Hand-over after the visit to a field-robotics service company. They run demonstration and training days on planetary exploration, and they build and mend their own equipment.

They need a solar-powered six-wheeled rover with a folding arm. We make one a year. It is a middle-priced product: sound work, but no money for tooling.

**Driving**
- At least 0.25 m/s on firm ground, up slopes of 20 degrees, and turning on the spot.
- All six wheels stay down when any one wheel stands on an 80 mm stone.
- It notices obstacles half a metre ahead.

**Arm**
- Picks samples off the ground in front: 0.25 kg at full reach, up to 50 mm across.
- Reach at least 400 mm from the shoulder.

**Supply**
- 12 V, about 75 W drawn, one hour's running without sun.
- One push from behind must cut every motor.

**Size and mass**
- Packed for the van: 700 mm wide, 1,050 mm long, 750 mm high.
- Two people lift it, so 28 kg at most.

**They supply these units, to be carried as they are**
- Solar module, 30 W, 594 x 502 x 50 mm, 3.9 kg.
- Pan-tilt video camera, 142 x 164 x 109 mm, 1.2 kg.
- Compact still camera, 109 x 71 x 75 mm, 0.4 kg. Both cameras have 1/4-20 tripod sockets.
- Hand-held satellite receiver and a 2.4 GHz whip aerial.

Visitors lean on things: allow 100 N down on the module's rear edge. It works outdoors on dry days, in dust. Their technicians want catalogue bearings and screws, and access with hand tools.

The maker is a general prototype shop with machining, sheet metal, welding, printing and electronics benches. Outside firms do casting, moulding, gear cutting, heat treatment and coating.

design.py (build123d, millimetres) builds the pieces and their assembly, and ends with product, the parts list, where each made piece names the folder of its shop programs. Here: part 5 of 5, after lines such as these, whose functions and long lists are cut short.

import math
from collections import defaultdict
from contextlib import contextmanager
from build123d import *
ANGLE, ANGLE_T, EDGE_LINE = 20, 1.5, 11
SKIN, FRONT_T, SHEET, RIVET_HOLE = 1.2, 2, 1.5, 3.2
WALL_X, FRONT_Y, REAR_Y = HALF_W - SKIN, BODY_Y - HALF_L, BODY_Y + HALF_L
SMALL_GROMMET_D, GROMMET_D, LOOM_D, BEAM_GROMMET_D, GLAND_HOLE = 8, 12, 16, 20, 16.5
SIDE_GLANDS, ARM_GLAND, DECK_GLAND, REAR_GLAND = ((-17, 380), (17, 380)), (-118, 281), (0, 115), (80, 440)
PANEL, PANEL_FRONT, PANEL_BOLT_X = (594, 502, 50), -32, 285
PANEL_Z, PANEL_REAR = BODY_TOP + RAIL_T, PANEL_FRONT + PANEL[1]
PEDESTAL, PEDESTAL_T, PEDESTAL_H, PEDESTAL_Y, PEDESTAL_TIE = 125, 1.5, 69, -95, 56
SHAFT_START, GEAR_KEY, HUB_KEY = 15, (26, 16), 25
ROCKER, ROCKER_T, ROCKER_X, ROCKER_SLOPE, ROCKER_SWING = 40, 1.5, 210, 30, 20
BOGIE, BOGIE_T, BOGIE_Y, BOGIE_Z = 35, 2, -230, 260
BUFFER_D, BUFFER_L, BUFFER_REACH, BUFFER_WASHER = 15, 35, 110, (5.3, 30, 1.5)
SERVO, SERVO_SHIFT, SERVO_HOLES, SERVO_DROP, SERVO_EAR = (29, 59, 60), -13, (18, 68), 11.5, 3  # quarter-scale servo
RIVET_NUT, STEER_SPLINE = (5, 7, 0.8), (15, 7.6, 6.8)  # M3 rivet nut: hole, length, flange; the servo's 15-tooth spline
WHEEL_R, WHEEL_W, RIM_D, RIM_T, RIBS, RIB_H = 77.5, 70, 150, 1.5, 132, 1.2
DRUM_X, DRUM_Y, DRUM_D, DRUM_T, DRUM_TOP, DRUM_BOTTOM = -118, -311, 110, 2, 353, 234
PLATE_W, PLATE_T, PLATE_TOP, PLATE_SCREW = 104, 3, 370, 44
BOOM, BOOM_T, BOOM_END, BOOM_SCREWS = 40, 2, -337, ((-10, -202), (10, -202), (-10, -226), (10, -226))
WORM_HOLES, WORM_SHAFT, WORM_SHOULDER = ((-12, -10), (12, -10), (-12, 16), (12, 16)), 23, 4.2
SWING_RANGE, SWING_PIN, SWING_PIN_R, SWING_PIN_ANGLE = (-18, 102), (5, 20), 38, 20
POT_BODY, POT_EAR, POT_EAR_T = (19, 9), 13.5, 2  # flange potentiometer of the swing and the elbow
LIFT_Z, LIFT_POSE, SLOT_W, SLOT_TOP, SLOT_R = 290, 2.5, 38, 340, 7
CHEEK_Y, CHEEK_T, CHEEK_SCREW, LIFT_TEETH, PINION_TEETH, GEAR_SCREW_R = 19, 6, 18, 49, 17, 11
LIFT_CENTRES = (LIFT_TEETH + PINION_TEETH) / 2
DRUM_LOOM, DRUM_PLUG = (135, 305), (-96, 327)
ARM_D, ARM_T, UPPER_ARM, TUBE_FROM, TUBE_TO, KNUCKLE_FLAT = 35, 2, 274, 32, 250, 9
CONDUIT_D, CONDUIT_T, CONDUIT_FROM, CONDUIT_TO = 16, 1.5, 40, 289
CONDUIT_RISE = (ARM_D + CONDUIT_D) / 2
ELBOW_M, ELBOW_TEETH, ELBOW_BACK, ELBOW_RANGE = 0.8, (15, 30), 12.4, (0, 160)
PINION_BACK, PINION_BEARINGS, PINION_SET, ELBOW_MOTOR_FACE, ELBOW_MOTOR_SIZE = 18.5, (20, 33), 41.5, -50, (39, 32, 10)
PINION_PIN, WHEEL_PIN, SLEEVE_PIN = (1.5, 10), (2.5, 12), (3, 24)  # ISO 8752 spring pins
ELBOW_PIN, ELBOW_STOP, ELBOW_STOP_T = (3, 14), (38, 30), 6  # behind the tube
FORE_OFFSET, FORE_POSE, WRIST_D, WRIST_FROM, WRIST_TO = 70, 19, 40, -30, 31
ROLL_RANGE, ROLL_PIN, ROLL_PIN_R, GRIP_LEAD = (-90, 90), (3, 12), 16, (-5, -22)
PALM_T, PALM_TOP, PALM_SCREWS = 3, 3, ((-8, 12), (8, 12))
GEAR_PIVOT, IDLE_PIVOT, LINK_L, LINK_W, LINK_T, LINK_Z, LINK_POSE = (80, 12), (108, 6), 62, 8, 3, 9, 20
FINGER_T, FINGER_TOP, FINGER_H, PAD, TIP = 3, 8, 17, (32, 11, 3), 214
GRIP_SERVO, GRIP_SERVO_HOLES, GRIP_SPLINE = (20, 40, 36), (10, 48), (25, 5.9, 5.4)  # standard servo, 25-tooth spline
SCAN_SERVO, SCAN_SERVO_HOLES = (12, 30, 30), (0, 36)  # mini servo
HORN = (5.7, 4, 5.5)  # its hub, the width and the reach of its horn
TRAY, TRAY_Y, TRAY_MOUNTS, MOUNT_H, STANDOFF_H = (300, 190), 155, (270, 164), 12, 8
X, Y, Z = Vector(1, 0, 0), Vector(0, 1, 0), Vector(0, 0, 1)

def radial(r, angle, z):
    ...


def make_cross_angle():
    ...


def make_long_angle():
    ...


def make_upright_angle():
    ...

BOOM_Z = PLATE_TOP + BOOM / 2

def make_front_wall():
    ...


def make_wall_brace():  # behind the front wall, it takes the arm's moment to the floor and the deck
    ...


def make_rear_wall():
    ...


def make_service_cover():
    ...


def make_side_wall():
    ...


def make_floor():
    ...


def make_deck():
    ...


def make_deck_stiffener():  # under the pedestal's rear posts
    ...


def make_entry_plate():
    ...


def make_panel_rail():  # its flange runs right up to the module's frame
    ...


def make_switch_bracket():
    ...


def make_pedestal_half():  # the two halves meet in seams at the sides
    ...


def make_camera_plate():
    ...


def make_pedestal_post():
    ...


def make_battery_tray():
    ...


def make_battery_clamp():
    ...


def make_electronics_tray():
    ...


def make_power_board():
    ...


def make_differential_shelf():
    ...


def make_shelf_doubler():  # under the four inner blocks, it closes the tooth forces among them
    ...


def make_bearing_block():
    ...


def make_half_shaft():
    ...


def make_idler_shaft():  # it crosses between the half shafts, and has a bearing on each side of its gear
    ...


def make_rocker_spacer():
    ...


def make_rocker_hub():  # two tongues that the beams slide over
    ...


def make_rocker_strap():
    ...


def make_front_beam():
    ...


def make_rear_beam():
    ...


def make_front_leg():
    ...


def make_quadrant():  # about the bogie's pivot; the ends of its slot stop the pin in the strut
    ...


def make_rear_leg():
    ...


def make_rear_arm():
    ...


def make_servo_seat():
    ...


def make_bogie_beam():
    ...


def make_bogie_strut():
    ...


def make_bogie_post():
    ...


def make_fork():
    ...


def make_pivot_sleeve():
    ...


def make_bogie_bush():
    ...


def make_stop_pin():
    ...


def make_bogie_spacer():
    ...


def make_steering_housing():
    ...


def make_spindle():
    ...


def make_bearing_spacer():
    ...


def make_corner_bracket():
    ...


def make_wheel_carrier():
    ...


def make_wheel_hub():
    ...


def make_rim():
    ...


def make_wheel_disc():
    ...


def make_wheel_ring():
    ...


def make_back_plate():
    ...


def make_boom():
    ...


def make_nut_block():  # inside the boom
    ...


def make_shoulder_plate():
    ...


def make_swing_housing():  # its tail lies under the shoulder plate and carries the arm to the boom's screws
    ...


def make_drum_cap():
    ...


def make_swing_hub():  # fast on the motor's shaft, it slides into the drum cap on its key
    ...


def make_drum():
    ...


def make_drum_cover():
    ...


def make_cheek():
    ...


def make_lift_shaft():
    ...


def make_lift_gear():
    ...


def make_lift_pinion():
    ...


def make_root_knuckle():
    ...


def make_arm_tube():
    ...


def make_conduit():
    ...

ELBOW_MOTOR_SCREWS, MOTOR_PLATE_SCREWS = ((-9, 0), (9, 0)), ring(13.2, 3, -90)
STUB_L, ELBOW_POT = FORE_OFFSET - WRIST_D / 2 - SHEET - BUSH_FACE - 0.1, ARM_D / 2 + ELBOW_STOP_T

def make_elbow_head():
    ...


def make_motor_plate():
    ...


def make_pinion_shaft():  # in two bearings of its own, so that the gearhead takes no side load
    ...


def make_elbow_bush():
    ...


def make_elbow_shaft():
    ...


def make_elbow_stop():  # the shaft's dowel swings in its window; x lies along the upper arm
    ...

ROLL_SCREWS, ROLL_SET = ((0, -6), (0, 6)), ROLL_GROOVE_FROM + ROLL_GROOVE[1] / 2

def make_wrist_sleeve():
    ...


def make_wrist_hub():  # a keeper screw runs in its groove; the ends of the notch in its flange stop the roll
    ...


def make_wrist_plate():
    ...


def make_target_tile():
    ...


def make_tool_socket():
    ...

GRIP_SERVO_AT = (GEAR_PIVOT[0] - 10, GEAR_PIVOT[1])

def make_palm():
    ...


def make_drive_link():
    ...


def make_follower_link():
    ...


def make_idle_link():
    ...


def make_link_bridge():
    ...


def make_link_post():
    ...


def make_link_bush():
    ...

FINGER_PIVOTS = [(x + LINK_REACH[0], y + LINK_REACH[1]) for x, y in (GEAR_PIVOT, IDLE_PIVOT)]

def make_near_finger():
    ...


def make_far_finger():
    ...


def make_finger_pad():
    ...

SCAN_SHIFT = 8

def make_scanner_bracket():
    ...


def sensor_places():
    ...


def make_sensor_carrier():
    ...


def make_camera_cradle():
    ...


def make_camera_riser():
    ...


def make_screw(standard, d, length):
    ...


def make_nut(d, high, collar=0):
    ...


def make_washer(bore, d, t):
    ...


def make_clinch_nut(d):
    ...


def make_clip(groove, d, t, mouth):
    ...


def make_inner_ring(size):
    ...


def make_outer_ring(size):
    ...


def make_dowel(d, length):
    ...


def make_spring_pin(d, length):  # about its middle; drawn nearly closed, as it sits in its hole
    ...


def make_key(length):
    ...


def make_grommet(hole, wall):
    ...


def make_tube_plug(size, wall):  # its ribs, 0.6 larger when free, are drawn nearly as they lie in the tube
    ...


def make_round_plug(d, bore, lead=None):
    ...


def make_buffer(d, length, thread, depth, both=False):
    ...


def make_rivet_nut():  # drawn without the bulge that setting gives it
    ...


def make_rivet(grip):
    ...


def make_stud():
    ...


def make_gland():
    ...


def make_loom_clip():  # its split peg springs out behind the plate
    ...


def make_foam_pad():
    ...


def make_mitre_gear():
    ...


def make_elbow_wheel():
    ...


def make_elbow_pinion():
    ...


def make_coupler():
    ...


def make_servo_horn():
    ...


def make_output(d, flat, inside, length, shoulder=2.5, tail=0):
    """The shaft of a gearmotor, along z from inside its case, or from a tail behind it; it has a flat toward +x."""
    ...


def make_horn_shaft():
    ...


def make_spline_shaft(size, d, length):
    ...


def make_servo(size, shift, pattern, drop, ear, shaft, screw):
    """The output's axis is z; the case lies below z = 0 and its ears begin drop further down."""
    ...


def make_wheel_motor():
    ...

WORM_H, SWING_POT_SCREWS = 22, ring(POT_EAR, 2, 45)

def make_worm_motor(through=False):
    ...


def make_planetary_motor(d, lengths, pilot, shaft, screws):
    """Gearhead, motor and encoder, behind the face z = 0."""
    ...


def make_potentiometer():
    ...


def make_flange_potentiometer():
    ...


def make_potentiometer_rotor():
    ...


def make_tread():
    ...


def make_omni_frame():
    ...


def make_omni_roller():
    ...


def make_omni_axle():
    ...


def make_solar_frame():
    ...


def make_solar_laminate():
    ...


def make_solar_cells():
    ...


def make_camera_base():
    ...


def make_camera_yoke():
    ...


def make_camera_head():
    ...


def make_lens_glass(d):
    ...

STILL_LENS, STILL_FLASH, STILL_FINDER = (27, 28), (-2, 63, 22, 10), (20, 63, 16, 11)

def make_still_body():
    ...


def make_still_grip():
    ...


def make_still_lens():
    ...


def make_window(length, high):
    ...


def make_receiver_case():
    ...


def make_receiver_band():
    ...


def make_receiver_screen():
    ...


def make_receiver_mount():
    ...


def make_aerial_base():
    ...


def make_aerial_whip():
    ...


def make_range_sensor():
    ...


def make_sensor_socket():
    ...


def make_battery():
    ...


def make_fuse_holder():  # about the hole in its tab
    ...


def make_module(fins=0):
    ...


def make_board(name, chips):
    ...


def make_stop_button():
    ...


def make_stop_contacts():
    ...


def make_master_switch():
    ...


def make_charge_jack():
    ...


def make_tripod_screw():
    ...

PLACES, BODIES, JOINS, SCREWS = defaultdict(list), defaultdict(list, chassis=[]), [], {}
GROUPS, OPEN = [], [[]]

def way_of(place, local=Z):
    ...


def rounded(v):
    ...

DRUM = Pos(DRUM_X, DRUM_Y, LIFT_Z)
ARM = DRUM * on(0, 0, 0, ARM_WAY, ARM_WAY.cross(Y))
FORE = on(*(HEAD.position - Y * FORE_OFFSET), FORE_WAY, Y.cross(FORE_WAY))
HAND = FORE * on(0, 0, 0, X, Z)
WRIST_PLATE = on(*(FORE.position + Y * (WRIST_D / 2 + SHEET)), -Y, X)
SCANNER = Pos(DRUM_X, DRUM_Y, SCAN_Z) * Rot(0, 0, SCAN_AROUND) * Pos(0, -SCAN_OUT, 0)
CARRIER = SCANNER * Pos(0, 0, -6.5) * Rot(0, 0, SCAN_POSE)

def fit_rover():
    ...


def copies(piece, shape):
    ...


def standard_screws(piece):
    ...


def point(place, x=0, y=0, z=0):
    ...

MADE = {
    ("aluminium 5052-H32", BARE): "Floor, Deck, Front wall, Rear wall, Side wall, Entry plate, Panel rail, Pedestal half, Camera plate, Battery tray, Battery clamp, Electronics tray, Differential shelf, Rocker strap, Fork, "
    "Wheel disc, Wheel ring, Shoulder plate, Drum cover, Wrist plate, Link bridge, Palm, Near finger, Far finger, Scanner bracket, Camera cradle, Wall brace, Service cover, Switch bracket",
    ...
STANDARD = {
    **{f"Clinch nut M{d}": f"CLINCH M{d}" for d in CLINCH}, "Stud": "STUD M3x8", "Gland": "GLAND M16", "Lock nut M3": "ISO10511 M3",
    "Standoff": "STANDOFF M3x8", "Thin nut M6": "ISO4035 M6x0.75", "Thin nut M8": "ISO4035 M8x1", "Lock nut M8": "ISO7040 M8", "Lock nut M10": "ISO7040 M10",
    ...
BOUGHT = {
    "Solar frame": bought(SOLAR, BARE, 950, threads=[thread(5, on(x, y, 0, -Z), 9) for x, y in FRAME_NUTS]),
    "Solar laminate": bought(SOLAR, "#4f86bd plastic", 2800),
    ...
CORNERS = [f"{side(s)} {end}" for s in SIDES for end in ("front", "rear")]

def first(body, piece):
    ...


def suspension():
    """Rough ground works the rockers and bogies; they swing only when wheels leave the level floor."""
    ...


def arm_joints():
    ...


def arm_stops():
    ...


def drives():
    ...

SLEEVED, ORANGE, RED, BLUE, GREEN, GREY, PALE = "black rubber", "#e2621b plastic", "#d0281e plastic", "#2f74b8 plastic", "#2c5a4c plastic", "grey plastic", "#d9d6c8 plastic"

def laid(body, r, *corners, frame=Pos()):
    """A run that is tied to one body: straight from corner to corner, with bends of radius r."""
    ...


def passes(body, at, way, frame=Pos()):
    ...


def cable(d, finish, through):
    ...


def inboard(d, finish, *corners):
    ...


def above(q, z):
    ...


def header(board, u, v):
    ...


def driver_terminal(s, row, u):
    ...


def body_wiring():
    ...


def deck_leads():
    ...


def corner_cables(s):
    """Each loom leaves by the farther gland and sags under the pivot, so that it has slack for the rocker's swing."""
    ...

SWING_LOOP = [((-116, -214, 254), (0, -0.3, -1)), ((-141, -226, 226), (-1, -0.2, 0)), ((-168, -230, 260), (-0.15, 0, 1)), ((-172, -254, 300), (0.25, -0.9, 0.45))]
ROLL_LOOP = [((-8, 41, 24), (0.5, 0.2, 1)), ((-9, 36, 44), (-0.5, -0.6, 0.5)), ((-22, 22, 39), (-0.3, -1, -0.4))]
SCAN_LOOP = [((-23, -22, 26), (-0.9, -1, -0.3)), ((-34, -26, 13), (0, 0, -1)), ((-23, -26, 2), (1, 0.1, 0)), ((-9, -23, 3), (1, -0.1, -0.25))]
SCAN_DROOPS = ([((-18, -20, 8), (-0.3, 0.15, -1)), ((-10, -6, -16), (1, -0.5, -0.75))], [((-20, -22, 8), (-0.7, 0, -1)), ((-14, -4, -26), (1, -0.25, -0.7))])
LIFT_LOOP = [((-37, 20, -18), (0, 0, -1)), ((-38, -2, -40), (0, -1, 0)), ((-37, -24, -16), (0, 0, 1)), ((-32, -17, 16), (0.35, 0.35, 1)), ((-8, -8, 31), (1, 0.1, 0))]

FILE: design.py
def arm_cables():
    shoulder, forearm = driver_terminal(-1, 1, -15), driver_terminal(1, 1, -15)
    (x, z), (angle, high), split = ARM_GLAND, DRUM_LOOM, (-33, 8, 8)
    entry = radial(DRUM_D / 2, angle, high - LIFT_Z)
    start, boom = (x, 20, 340), (DRUM_X, FRONT_Y - 25, BOOM_Z)
    loom = laid("chassis", 26, start, (x, -90, z), (x, FRONT_Y - 8, z)) + [stop for at, way in SWING_LOOP for stop in passes("chassis", at, way)]
    loom += passes("drum", point(entry), -way_of(entry), DRUM) + passes("drum", split, (0, -1, -0.5), DRUM)
    rise, mouth = CONDUIT_RISE, (11, 0, WRIST_FROM - 1)
    hand = passes("drum", split, (0, 0.7, -1), DRUM) + [stop for at, way in LIFT_LOOP for stop in passes("drum", at, way, DRUM)]
    hand += laid("upper arm", 20, (rise, 0, CONDUIT_FROM - 4), (rise, 0, CONDUIT_TO + 2), frame=ARM)
    wrist = hand[-1:] + passes("upper arm", (24, 40, CONDUIT_TO + 38), (0, 1, 0), ARM) + passes("forearm", mouth, Z, FORE) + passes("forearm", (10.5, 0, WRIST_FROM + 6), (-0.1, 0, 1), FORE)
    eye = (FORE.inverse() * WRIST_PLATE * Pos(*GRIP_LEAD, 0)).position
    grip = laid("forearm", 7, (mouth[0], 0, WRIST_FROM - 9), (eye.X, 12, WRIST_FROM - 9), (eye.X, 12, eye.Z), (eye.X, eye.Y + 6, eye.Z), frame=FORE)
    grip += [stop for at, way in ROLL_LOOP[:2] for stop in passes("forearm", at, way, FORE)] + passes("hand", *ROLL_LOOP[2], FORE)
    grip += passes("hand", (LINK_Z + 4 - GRIP_SERVO[2], GRIP_SERVO_AT[1], GRIP_SERVO_AT[0] - GRIP_SERVO[1] / 2), Z, FORE)
    elbow = laid("drum", 10, split, (-30, -5, -14), (-10, -5, -30), frame=DRUM)
    elbow += laid("upper arm", 10, (-ARM_D / 2 - 2, 0, 19), (0, 0, 23), (0, 0, UPPER_ARM + ELBOW_MOTOR_FACE - sum(ELBOW_MOTOR_SIZE)), frame=ARM)
    pot_y, pot_z = -ELBOW_POT - POT_BODY[1] / 2, PLATE_TOP + WORM_H + POT_BODY[1] / 2
    plug = radial(DRUM_D / 2, DRUM_PLUG[0], DRUM_PLUG[1] - LIFT_Z)
    outlet = passes("drum", (0, 0, 4), Z, DRUM * plug)
    leads = [
        cable(8, SLEEVED, loom),
        *(inboard(4, GREY, q, above(q, 396), (x, 120, 396 - 14 * k), (x, 60, 355), start) for k, q in enumerate((forearm, driver_terminal(-1, 1, -5)))),
        inboard(5, GREY, header("Servo board", 0, -22), above(header("Servo board", 0, -22), 350), (x, 60, 350), start),
        inboard(4, GREY, shoulder, above(shoulder, BOOM_Z), (DRUM_X, 40, BOOM_Z), boom),
        inboard(3, GREY, boom, (DRUM_X + 3.5, DRUM_Y + 71, PLATE_TOP + 12.5)),
        inboard(2.5, GREY, boom, (DRUM_X, DRUM_Y + 75, pot_z + 3), (DRUM_X, DRUM_Y + 30, pot_z + 3), (DRUM_X, DRUM_Y + POT_BODY[0] / 2, pot_z)),
        cable(2.5, GREY, laid("upper arm", 8, (rise, 0, CONDUIT_TO + 2), (rise, 0, CONDUIT_TO + 13), (20, pot_y, CONDUIT_TO + 13), (20, pot_y, UPPER_ARM), (POT_BODY[0] / 2, pot_y, UPPER_ARM), frame=ARM)),
        cable(3.5, GREY, laid("drum", 11, split, (-33, 14, -22), (-22, 37.5, -52), (3.5, 37.5, -52), (3.5, 37.5, LIFT_CENTRES - 71), frame=DRUM)),
        cable(2.5, GREY, laid("drum", 8, split, (-34, -30, -4), (-11, -30, -2), frame=DRUM)),
        cable(4, GREY, laid("drum", 13, split, (-38, -22, 20), point(plug, z=-20), point(plug, z=-2), frame=DRUM)),
        cable(7, SLEEVED, hand),
        cable(7, SLEEVED, wrist),
        cable(2, ORANGE, grip),
        cable(3, GREY, elbow),
        cable(3, ORANGE, outlet + passes("drum", (SCAN_SHIFT - SCAN_SERVO[1] / 2, 0, 16), X, SCANNER)),
    ]
    bow = passes("drum", *SCAN_LOOP[0], CARRIER) + [stop for at, way in SCAN_LOOP[1:] for stop in passes("scanner", at, way, CARRIER)]
    runs = [bow, *([stop for at, way in droop for stop in passes("scanner", at, way, CARRIER)] for droop in SCAN_DROOPS)]
    for place, finish, run in zip(sensor_places(), (SLEEVED, "#d8b530 plastic", RED), runs):
        leads.append(cable(2, finish, outlet + run + passes("scanner", (0, 0, -4), Z, CARRIER * place)))
    return leads


def cables():
    return body_wiring() + deck_leads() + corner_cables(-1) + corner_cables(1) + arm_cables()


if __name__ == "__main__":
    fit_rover()
    assembly = Compound(children=[
        *copies("Floor", make_floor()),  # Floor
        *copies("Clinch nut M4", make_clinch_nut(4)),  # Clinch nut M4
        *copies("Tray mount", make_buffer(12, MOUNT_H, 4, 5.2, True)),  # Tray mount
        *copies("Electronics tray", make_electronics_tray()),  # Electronics tray
        *copies("Standoff", make_washer(3, 4.2, STANDOFF_H)),  # Standoff
        *copies("Power board", make_power_board()),  # Power board
        *copies("Computer", make_board("Computer", ((0, 0, 36, 36, 12), (-32, 5, 12, 50, 9), (32, 5, 12, 50, 9), (0, -36, 66, 9, 11), (0, 36, 60, 12, 13)))),  # Computer
        *copies("Servo board", make_board("Servo board", ((0, 0, 20, 12, 3), (0, 22, 50, 8, 9), (0, -22, 50, 8, 9), (-30, 0, 10, 20, 10)))),  # Servo board
        *copies("Stud", make_stud()),  # Stud
        *copies("Servo regulator", make_module(7)),  # Servo regulator
        *copies("Lock nut M3", make_nut(3, 2.4, 1.6)),  # Lock nut M3
        *copies("Radio bridge", make_module()),  # Radio bridge
        *copies("Video digitiser", make_module()),  # Video digitiser
        *copies("Wall brace", make_wall_brace()),  # Wall brace
        *copies("Front wall", make_front_wall()),  # Front wall
        *copies("Clinch nut M5", make_clinch_nut(5)),  # Clinch nut M5
        *copies("Clinch nut M3", make_clinch_nut(3)),  # Clinch nut M3
        *copies("Front grommet", make_grommet(LOOM_D, FRONT_T)),  # Front grommet
        *copies("Gland", make_gland()),  # Gland
        *copies("Gland nut", make_nut(16, 4)),  # Gland nut
        *copies("Entry plate", make_entry_plate()),  # Entry plate
        *copies("Grommet", make_grommet(GROMMET_D, SHEET)),  # Grommet
        *copies("Cross angle", make_cross_angle()),  # Cross angle
        *copies("Rivet", make_rivet(ANGLE_T + SKIN)),  # Rivet
        *copies("Long rivet", make_rivet(ANGLE_T + FRONT_T)),  # Long rivet
        *copies("Rear wall", make_rear_wall()),  # Rear wall
        *copies("Charge controller", make_module(7)),  # Charge controller
        *copies("Logic regulator", make_module(7)),  # Logic regulator
        *copies("Stop button", make_stop_button()),  # Stop button
        *copies("Stop contacts", make_stop_contacts()),  # Stop contacts
        *copies("Master switch", make_master_switch()),  # Master switch
        *copies("Charge jack", make_charge_jack()),  # Charge jack
        *copies("Thin nut M8", make_nut(8, 4)),  # Thin nut M8
        *copies("Differential shelf", make_differential_shelf()),  # Differential shelf
        *copies("Half shaft", make_half_shaft()),  # Half shaft
        *copies("Bearing block", make_bearing_block()),  # Bearing block
        *copies("Bearing 6001 outer", make_outer_ring("6001")),  # Bearing 6001 outer
        *copies("Bearing 6001 inner", make_inner_ring("6001")),  # Bearing 6001 inner
        *copies("Key 16", make_key(GEAR_KEY[1])),  # Key 16
        *copies("Mitre gear", make_mitre_gear()),  # Mitre gear
        *copies("Idler shaft", make_idler_shaft()),  # Idler shaft
        *copies("Shelf doubler", make_shelf_doubler()),  # Shelf doubler
        *copies("Side wall", make_side_wall()),  # Side wall
        *copies("Motor driver", make_module(7)),  # Motor driver
        *copies("Buffer washer", make_washer(*BUFFER_WASHER)),  # Buffer washer
        *copies("Rocker buffer", make_buffer(BUFFER_D, BUFFER_L, 5, 12)),  # Rocker buffer
        *copies("Long angle", make_long_angle()),  # Long angle
        *copies("Upright angle", make_upright_angle()),  # Upright angle
        *copies("Back plate", make_back_plate()),  # Back plate
        *copies("Boom", make_boom()),  # Boom
        *copies("Camera riser", make_camera_riser()),  # Camera riser
        *copies("Nut block", make_nut_block()),  # Nut block
        *copies("Boom plug", make_tube_plug(BOOM, BOOM_T)),  # Boom plug
        *copies("Cheek", make_cheek()),  # Cheek
        *copies("Bearing 6800 outer", make_outer_ring("6800")),  # Bearing 6800 outer
        *copies("Bearing 6800 inner", make_inner_ring("6800")),  # Bearing 6800 inner
        *copies("Worm motor", make_worm_motor()),  # Worm motor
        *copies("Worm motor shaft", make_output(6, 2.5, 16, WORM_SHAFT, WORM_SHOULDER)),  # Worm motor shaft
        *copies("Lift pinion", make_lift_pinion()),  # Lift pinion
        *copies("Arm tube", make_arm_tube()),  # Arm tube
        *copies("Conduit", make_conduit()),  # Conduit
        *copies("Conduit bush", make_round_plug(CONDUIT_D, CONDUIT_D - 2 * CONDUIT_T, (0, 0))),  # Conduit bush
        *copies("Root knuckle", make_root_knuckle()),  # Root knuckle
        *copies("Lift shaft", make_lift_shaft()),  # Lift shaft
        *copies("Lift gear", make_lift_gear()),  # Lift gear
        *copies("Elbow head", make_elbow_head()),  # Elbow head
        *copies("Elbow bush", make_elbow_bush()),  # Elbow bush
        *copies("Elbow wheel", make_elbow_wheel()),  # Elbow wheel
        *copies("Elbow shaft", make_elbow_shaft()),  # Elbow shaft
        *copies("Pinion shaft", make_pinion_shaft()),  # Pinion shaft
        *copies("Pinion pin", make_spring_pin(*PINION_PIN)),  # Pinion pin
        *copies("Wheel pin", make_spring_pin(*WHEEL_PIN)),  # Wheel pin
        *copies("Elbow stop pin", make_dowel(*ELBOW_PIN)),  # Elbow stop pin
        *copies("Elbow stop", make_elbow_stop()),  # Elbow stop
        *copies("Flange potentiometer", make_flange_potentiometer()),  # Flange potentiometer
        *copies("Flange potentiometer rotor", make_potentiometer_rotor()),  # Flange potentiometer rotor
        *copies("Motor plate", make_motor_plate()),  # Motor plate
        *copies("Elbow motor", make_planetary_motor(22, ELBOW_MOTOR_SIZE, 13.9, 4, ELBOW_MOTOR_SCREWS)),  # Elbow motor
        *copies("Elbow motor shaft", make_output(4, 1.5, 10, 16, 5)),  # Elbow motor shaft
        *copies("Elbow pinion", make_elbow_pinion()),  # Elbow pinion
        *copies("Elbow plug", make_round_plug(ARM_D, 29)),  # Elbow plug
        *copies("Wrist sleeve", make_wrist_sleeve()),  # Wrist sleeve
        *copies("Wrist motor", make_planetary_motor(16, (19, 15, 4), 6.9, 3, ROLL_SCREWS)),  # Wrist motor
        *copies("Wrist motor shaft", make_output(3, 1, 10, 15)),  # Wrist motor shaft
        *copies("Bearing 6803 outer", make_outer_ring("6803")),  # Bearing 6803 outer
        *copies("Bearing 6803 inner", make_inner_ring("6803")),  # Bearing 6803 inner
        *copies("Wrist hub", make_wrist_hub()),  # Wrist hub
        *copies("Wrist stop pin", make_dowel(*ROLL_PIN)),  # Wrist stop pin
        *copies("Sleeve pin", make_spring_pin(*SLEEVE_PIN)),  # Sleeve pin
        *copies("Wrist plate", make_wrist_plate()),  # Wrist plate
        *copies("Tool socket", make_tool_socket()),  # Tool socket
        *copies("Target tile", make_target_tile()),  # Target tile
        *copies("Palm", make_palm()),  # Palm
        *copies("Grip servo", make_servo(GRIP_SERVO, -10, GRIP_SERVO_HOLES, LINK_Z - 1 - PALM_TOP + PALM_T, 2.5, 6, 3)),  # Grip servo
        *copies("Grip servo shaft", make_spline_shaft(GRIP_SPLINE, 6, LINK_T + 0.9)),  # Grip servo shaft
        *copies("Link post", make_link_post()),  # Link post
        *copies("Drive link", make_drive_link()),  # Drive link
        *copies("Servo horn", make_servo_horn()),  # Servo horn
        *copies("Idle link", make_idle_link()),  # Idle link
        *copies("Near finger", make_near_finger()),  # Near finger
        *copies("Finger pad", make_finger_pad()),  # Finger pad
        *copies("Link bush", make_link_bush()),  # Link bush
        *copies("Washer M3", make_washer(3.2, 7, 0.5)),  # Washer M3
        *copies("Follower link", make_follower_link()),  # Follower link
        *copies("Far finger", make_far_finger()),  # Far finger
        *copies("Link bridge", make_link_bridge()),  # Link bridge
        *copies("Sleeve plug", make_round_plug(WRIST_D, 36, (11, 0))),  # Sleeve plug
        *copies("Lift potentiometer", make_potentiometer()),  # Lift potentiometer
        *copies("Potentiometer rotor", make_potentiometer_rotor()),  # Potentiometer rotor
        *copies("Drum cap", make_drum_cap()),  # Drum cap
        *copies("Swing stop pin", make_dowel(*SWING_PIN)),  # Swing stop pin
        *copies("Drum", make_drum()),  # Drum
        *copies("Drum cover", make_drum_cover()),  # Drum cover
        *copies("Drum grommet", make_grommet(LOOM_D, DRUM_T + 1)),  # Drum grommet
        *copies("Sensor socket", make_sensor_socket()),  # Sensor socket
        *copies("Scanner bracket", make_scanner_bracket()),  # Scanner bracket
        *copies("Scanner servo", make_servo(SCAN_SERVO, SCAN_SHIFT, SCAN_SERVO_HOLES, 6, 2, HORN[0], 2)),  # Scanner servo
        *copies("Scanner servo shaft", make_horn_shaft()),  # Scanner servo shaft
        *copies("Sensor carrier", make_sensor_carrier()),  # Sensor carrier
        *copies("Range sensor", make_range_sensor()),  # Range sensor
        *copies("Swing housing", make_swing_housing()),  # Swing housing
        *copies("Bearing 6805 outer", make_outer_ring("6805")),  # Bearing 6805 outer
        *copies("Bearing 6805 inner", make_inner_ring("6805")),  # Bearing 6805 inner
        *copies("Circlip", make_clip(23.9, 29.5, 1.2, 2)),  # Circlip
        *copies("Shoulder plate", make_shoulder_plate()),  # Shoulder plate
        *copies("Swing motor", make_worm_motor(through=True)),  # Swing motor
        *copies("Swing motor shaft", make_output(6, 2.5, WORM_H, WORM_SHAFT, WORM_SHOULDER, POT_BODY[1])),  # Swing motor shaft
        *copies("Swing hub", make_swing_hub()),  # Swing hub
        *copies("Deck", make_deck()),  # Deck
        *copies("Deck stiffener", make_deck_stiffener()),  # Deck stiffener
        *copies("Pedestal post", make_pedestal_post()),  # Pedestal post
        *copies("Pedestal half", make_pedestal_half()),  # Pedestal half
        *copies("Small grommet", make_grommet(SMALL_GROMMET_D, PEDESTAL_T)),  # Small grommet
        *copies("Camera plate", make_camera_plate()),  # Camera plate
        *copies("Camera base", make_camera_base()),  # Camera base
        *copies("Camera yoke", make_camera_yoke()),  # Camera yoke
        *copies("Camera head", make_camera_head()),  # Camera head
        *copies("Camera lens", make_lens_glass(27)),  # Camera lens
        *copies("Tripod screw", make_tripod_screw()),  # Tripod screw
        *copies("Aerial base", make_aerial_base()),  # Aerial base
        *copies("Aerial whip", make_aerial_whip()),  # Aerial whip
        *copies("Thin nut M6", make_nut(6, 3)),  # Thin nut M6
        *copies("Receiver mount", make_receiver_mount()),  # Receiver mount
        *copies("Receiver case", make_receiver_case()),  # Receiver case
        *copies("Receiver band", make_receiver_band()),  # Receiver band
        *copies("Receiver screen", make_receiver_screen()),  # Receiver screen
        *copies("Rocker spacer", make_rocker_spacer()),  # Rocker spacer
        *copies("Key 25", make_key(HUB_KEY)),  # Key 25
        *copies("Rocker hub", make_rocker_hub()),  # Rocker hub
        *copies("Front beam", make_front_beam()),  # Front beam
        *copies("Front leg", make_front_leg()),  # Front leg
        *copies("Quadrant", make_quadrant()),  # Quadrant
        *copies("Rear beam", make_rear_beam()),  # Rear beam

        *copies("Rear leg", make_rear_leg()),  # Rear leg
        *copies("Rear arm", make_rear_arm()),  # Rear arm
        *copies("Servo seat", make_servo_seat()),  # Servo seat
        *copies("Beam grommet", make_grommet(BEAM_GROMMET_D, ROCKER_T)),  # Beam grommet
        *copies("Rocker strap", make_rocker_strap()),  # Rocker strap
        *copies("Rivet nut", make_rivet_nut()),  # Rivet nut
        *copies("Steering housing", make_steering_housing()),  # Steering housing
        *copies("Bearing 6000 outer", make_outer_ring("6000")),  # Bearing 6000 outer
        *copies("Bearing 6000 inner", make_inner_ring("6000")),  # Bearing 6000 inner
        *copies("Bearing spacer", make_bearing_spacer()),  # Bearing spacer
        *copies("Corner bracket", make_corner_bracket()),  # Corner bracket
        *copies("Loom clip", make_loom_clip()),  # Loom clip
        *copies("Spindle", make_spindle()),  # Spindle
        *copies("Wheel motor", make_wheel_motor()),  # Wheel motor
        *copies("Wheel motor shaft", make_output(8, 3.3, 14, 47)),  # Wheel motor shaft
        *copies("Wheel carrier", make_wheel_carrier()),  # Wheel carrier
        *copies("Bearing 6902 outer", make_outer_ring("6902")),  # Bearing 6902 outer
        *copies("Bearing 6902 inner", make_inner_ring("6902")),  # Bearing 6902 inner
        *copies("Wheel hub", make_wheel_hub()),  # Wheel hub
        *copies("Rim", make_rim()),  # Rim
        *copies("Tread", make_tread()),  # Tread
        *copies("Wheel disc", make_wheel_disc()),  # Wheel disc
        *copies("Wheel ring", make_wheel_ring()),  # Wheel ring
        *copies("Tie screw", make_screw("ISO7045", 3, WHEEL_W)),  # Tie screw
        *copies("Coupler", make_coupler()),  # Coupler
        *copies("Steering servo", make_servo(SERVO, SERVO_SHIFT, SERVO_HOLES, SERVO_DROP, SERVO_EAR, 8, 3)),  # Steering servo
        *copies("Steering servo shaft", make_spline_shaft(STEER_SPLINE, 8, 7)),  # Steering servo shaft
        *copies("Pivot sleeve", make_pivot_sleeve()),  # Pivot sleeve
        *copies("Bogie spacer", make_bogie_spacer()),  # Bogie spacer
        *copies("Bogie beam", make_bogie_beam()),  # Bogie beam
        *copies("Bogie strut", make_bogie_strut()),  # Bogie strut
        *copies("Bogie post", make_bogie_post()),  # Bogie post
        *copies("Fork", make_fork()),  # Fork
        *copies("Stop pin", make_stop_pin()),  # Stop pin
        *copies("Bogie bush", make_bogie_bush()),  # Bogie bush
        *copies("Omni axle", make_omni_axle()),  # Omni axle
        *copies("Omni frame", make_omni_frame()),  # Omni frame
        *copies("Omni roller", make_omni_roller()),  # Omni roller
        *copies("Lock nut M8", make_nut(8, 6.8, 2.4)),  # Lock nut M8
        *copies("Bogie plug", make_tube_plug(BOGIE, BOGIE_T)),  # Bogie plug
        *copies("Large washer M10", make_washer(10.5, 30, 2.5)),  # Large washer M10
        *copies("Nut M10", make_nut(10, 8.4)),  # Nut M10
        *copies("Hub washer", make_washer(10.5, 25, 4)),  # Hub washer
        *copies("Lock nut M10", make_nut(10, 8.4, 3)),  # Lock nut M10
        *copies("Camera cradle", make_camera_cradle()),  # Camera cradle
        *copies("Still camera", make_still_body()),  # Still camera
        *copies("Still camera grip", make_still_grip()),  # Still camera grip
        *copies("Still camera barrel", make_still_lens()),  # Still camera barrel
        *copies("Still camera lens", make_lens_glass(22)),  # Still camera lens
        *copies("Still camera flash", make_window(*STILL_FLASH[2:])),  # Still camera flash
        *copies("Still camera finder", make_window(*STILL_FINDER[2:])),  # Still camera finder
        *copies("Panel rail", make_panel_rail()),  # Panel rail
        *copies("Solar frame", make_solar_frame()),  # Solar frame
        *copies("Solar laminate", make_solar_laminate()),  # Solar laminate
        *copies("Solar cells", make_solar_cells()),  # Solar cells
        *copies("Switch bracket", make_switch_bracket()),  # Switch bracket
        *copies("Battery tray", make_battery_tray()),  # Battery tray
        *copies("Battery", make_battery()),  # Battery
        *copies("Battery clamp", make_battery_clamp()),  # Battery clamp
        *copies("Foam pad", make_foam_pad()),  # Foam pad
        *copies("Fuse holder", make_fuse_holder()),  # Fuse holder
        *copies("Service cover", make_service_cover()),  # Service cover
        *standard_screws("Button screw M3x12"),  # Button screw M3x12
        *standard_screws("Button screw M3x14"),  # Button screw M3x14
        *standard_screws("Button screw M3x5"),  # Button screw M3x5
        *standard_screws("Button screw M3x6"),  # Button screw M3x6
        *standard_screws("Button screw M3x8"),  # Button screw M3x8
        *standard_screws("Button screw M4x10"),  # Button screw M4x10
        *standard_screws("Button screw M4x14"),  # Button screw M4x14
        *standard_screws("Button screw M4x16"),  # Button screw M4x16
        *standard_screws("Button screw M4x6"),  # Button screw M4x6
        *standard_screws("Button screw M4x8"),  # Button screw M4x8
        *standard_screws("Button screw M5x10"),  # Button screw M5x10
        *standard_screws("Button screw M5x12"),  # Button screw M5x12
        *standard_screws("Cap screw M2x5"),  # Cap screw M2x5
        *standard_screws("Cap screw M2x6"),  # Cap screw M2x6
        *standard_screws("Cap screw M2x8"),  # Cap screw M2x8
        *standard_screws("Cap screw M3x10"),  # Cap screw M3x10
        *standard_screws("Cap screw M3x14"),  # Cap screw M3x14
        *standard_screws("Cap screw M3x8"),  # Cap screw M3x8
        *standard_screws("Cap screw M4x25"),  # Cap screw M4x25
        *standard_screws("Cap screw M5x35"),  # Cap screw M5x35
        *standard_screws("Countersunk screw M3x10"),  # Countersunk screw M3x10
        *standard_screws("Countersunk screw M3x12"),  # Countersunk screw M3x12
        *standard_screws("Countersunk screw M3x16"),  # Countersunk screw M3x16
        *standard_screws("Countersunk screw M3x8"),  # Countersunk screw M3x8
        *standard_screws("Countersunk screw M4x10"),  # Countersunk screw M4x10
        *standard_screws("Countersunk screw M5x16"),  # Countersunk screw M5x16
        *standard_screws("Hex bolt M10x110"),  # Hex bolt M10x110
        *standard_screws("Hex bolt M5x10"),  # Hex bolt M5x10
        *standard_screws("Hex bolt M8x70"),  # Hex bolt M8x70
        *standard_screws("Pan screw M2x4"),  # Pan screw M2x4
        *standard_screws("Pan screw M2x6"),  # Pan screw M2x6
        *standard_screws("Pan screw M3x6"),  # Pan screw M3x6
        *standard_screws("Pan screw M3x8"),  # Pan screw M3x8
        *standard_screws("Set screw M3x3"),  # Set screw M3x3
        *standard_screws("Set screw M3x4"),  # Set screw M3x4
        *standard_screws("Set screw M4x10"),  # Set screw M4x10
        *standard_screws("Set screw M4x4"),  # Set screw M4x4
        *standard_screws("Set screw M4x5"),  # Set screw M4x5
        *standard_screws("Set screw M5x6"),  # Set screw M5x6
        *standard_screws("Tapping screw 2.2x6.5"),  # Tapping screw 2.2x6.5
    ])
    wheel_joints, wheel_stops = suspension()
    steer = lambda angle: {f"{name} steering": angle if "front" in name else -angle for name in CORNERS}
    product = {
        "name": "Solar-powered rover prototype with arm",
        "yearly": 1,
        "pieces": {
            **{name: {"folder": name.lower().replace(" ", "_"), "material": material, "finish": finish} for (material, finish), names in MADE.items() for name in names.split(", ")},
            **{name: {"bought": size} for name, size in STANDARD.items()},
            **{name: {"bought": f"{standard} {'' if standard == 'TAPPING' else 'M'}{d}x{length}", "finish": "stainless steel"} for name, (standard, d, length) in SCREWS.items()},
            **BOUGHT,
        },
        "bodies": dict(BODIES),
        "joins": JOINS,
        "joints": wheel_joints + arm_joints(),
        "stops": wheel_stops + arm_stops(),
        "loops": [{"between": [f"{name} finger", f"{name} idle link"], "at": point(HAND, FINGER_PIVOTS[1][0], s * FINGER_PIVOTS[1][1], LINK_Z + LINK_T / 2), "axis": rounded(way_of(HAND))} for s, name in ((1, "near"), (-1, "far"))],
        "couples": [
            {"follows": "idler", "drive": "left rocker", "ratio": 1, "between": ["Mitre gear-1", "Mitre gear-2"]},
            {"follows": "right rocker", "drive": "idler", "ratio": -1, "between": ["Mitre gear-3", "Mitre gear-1"]},
            {"follows": "lift pinion", "drive": "shoulder lift", "ratio": -LIFT_TEETH / PINION_TEETH, "between": ["Lift pinion-1", "Lift gear-1"]},
            {"follows": "elbow pinion", "drive": "elbow", "ratio": -ELBOW_TEETH[1] / ELBOW_TEETH[0], "between": ["Elbow pinion-1", "Elbow wheel-1"]},
            {"follows": "far link", "drive": "grip", "ratio": -1, "between": ["Follower link-1", "Drive link-1"]},
        ],
        "rolls": {
            "along": [0, -1, 0],
            "wheels": [[f"{name} wheel", first(f"{name} wheel", "Tread")] for name in CORNERS]
            + [[body, *(name for name in BODIES[body] if "roller" in name)] for body in ("left middle wheel", "right middle wheel")],
        },
        "drives": drives(),
        "tools": [{"on": "Palm-1", "at": point(HAND, TIP - PAD[0] / 2), "payload_kg": 0.25}],
        "cables": cables(),
        "order": GROUPS + OPEN[0],
        # The shoulder swings out before the elbow opens; the other way round, the gripper would meet the right front corner.
        "show": [
            {"move": {"roll": 300, "camera pan": 40, "scanner": 80}, "seconds": 1.2},
            {"move": {**steer(35), "camera pan": -20, "camera tilt": 20, "scanner": 0, "shoulder swing": 80}, "seconds": 1.2},
            {"move": {**steer(0), "elbow": 85, "grip": 20, "wrist roll": 60}, "seconds": 1},
            {"move": {"shoulder lift": -16}, "seconds": 0.8},
            {"move": {"grip": -4}, "seconds": 0.5},
            {"move": {"shoulder lift": 10, "elbow": 150, "wrist roll": 0, "camera tilt": 0}, "seconds": 1.3},
        ],
        "spec": {
            "grams": 22000, "volts": 12, "watts": 75, "run_hours": 1, "size": [630, 924, 669],
            "loads": [{"on": "Solar frame-1", "newtons": 100, "way": [0, 0, -1], "at": [0, PANEL_REAR, PANEL_Z + PANEL[2]]}],  # a hand on the module's rear edge
        },
    }
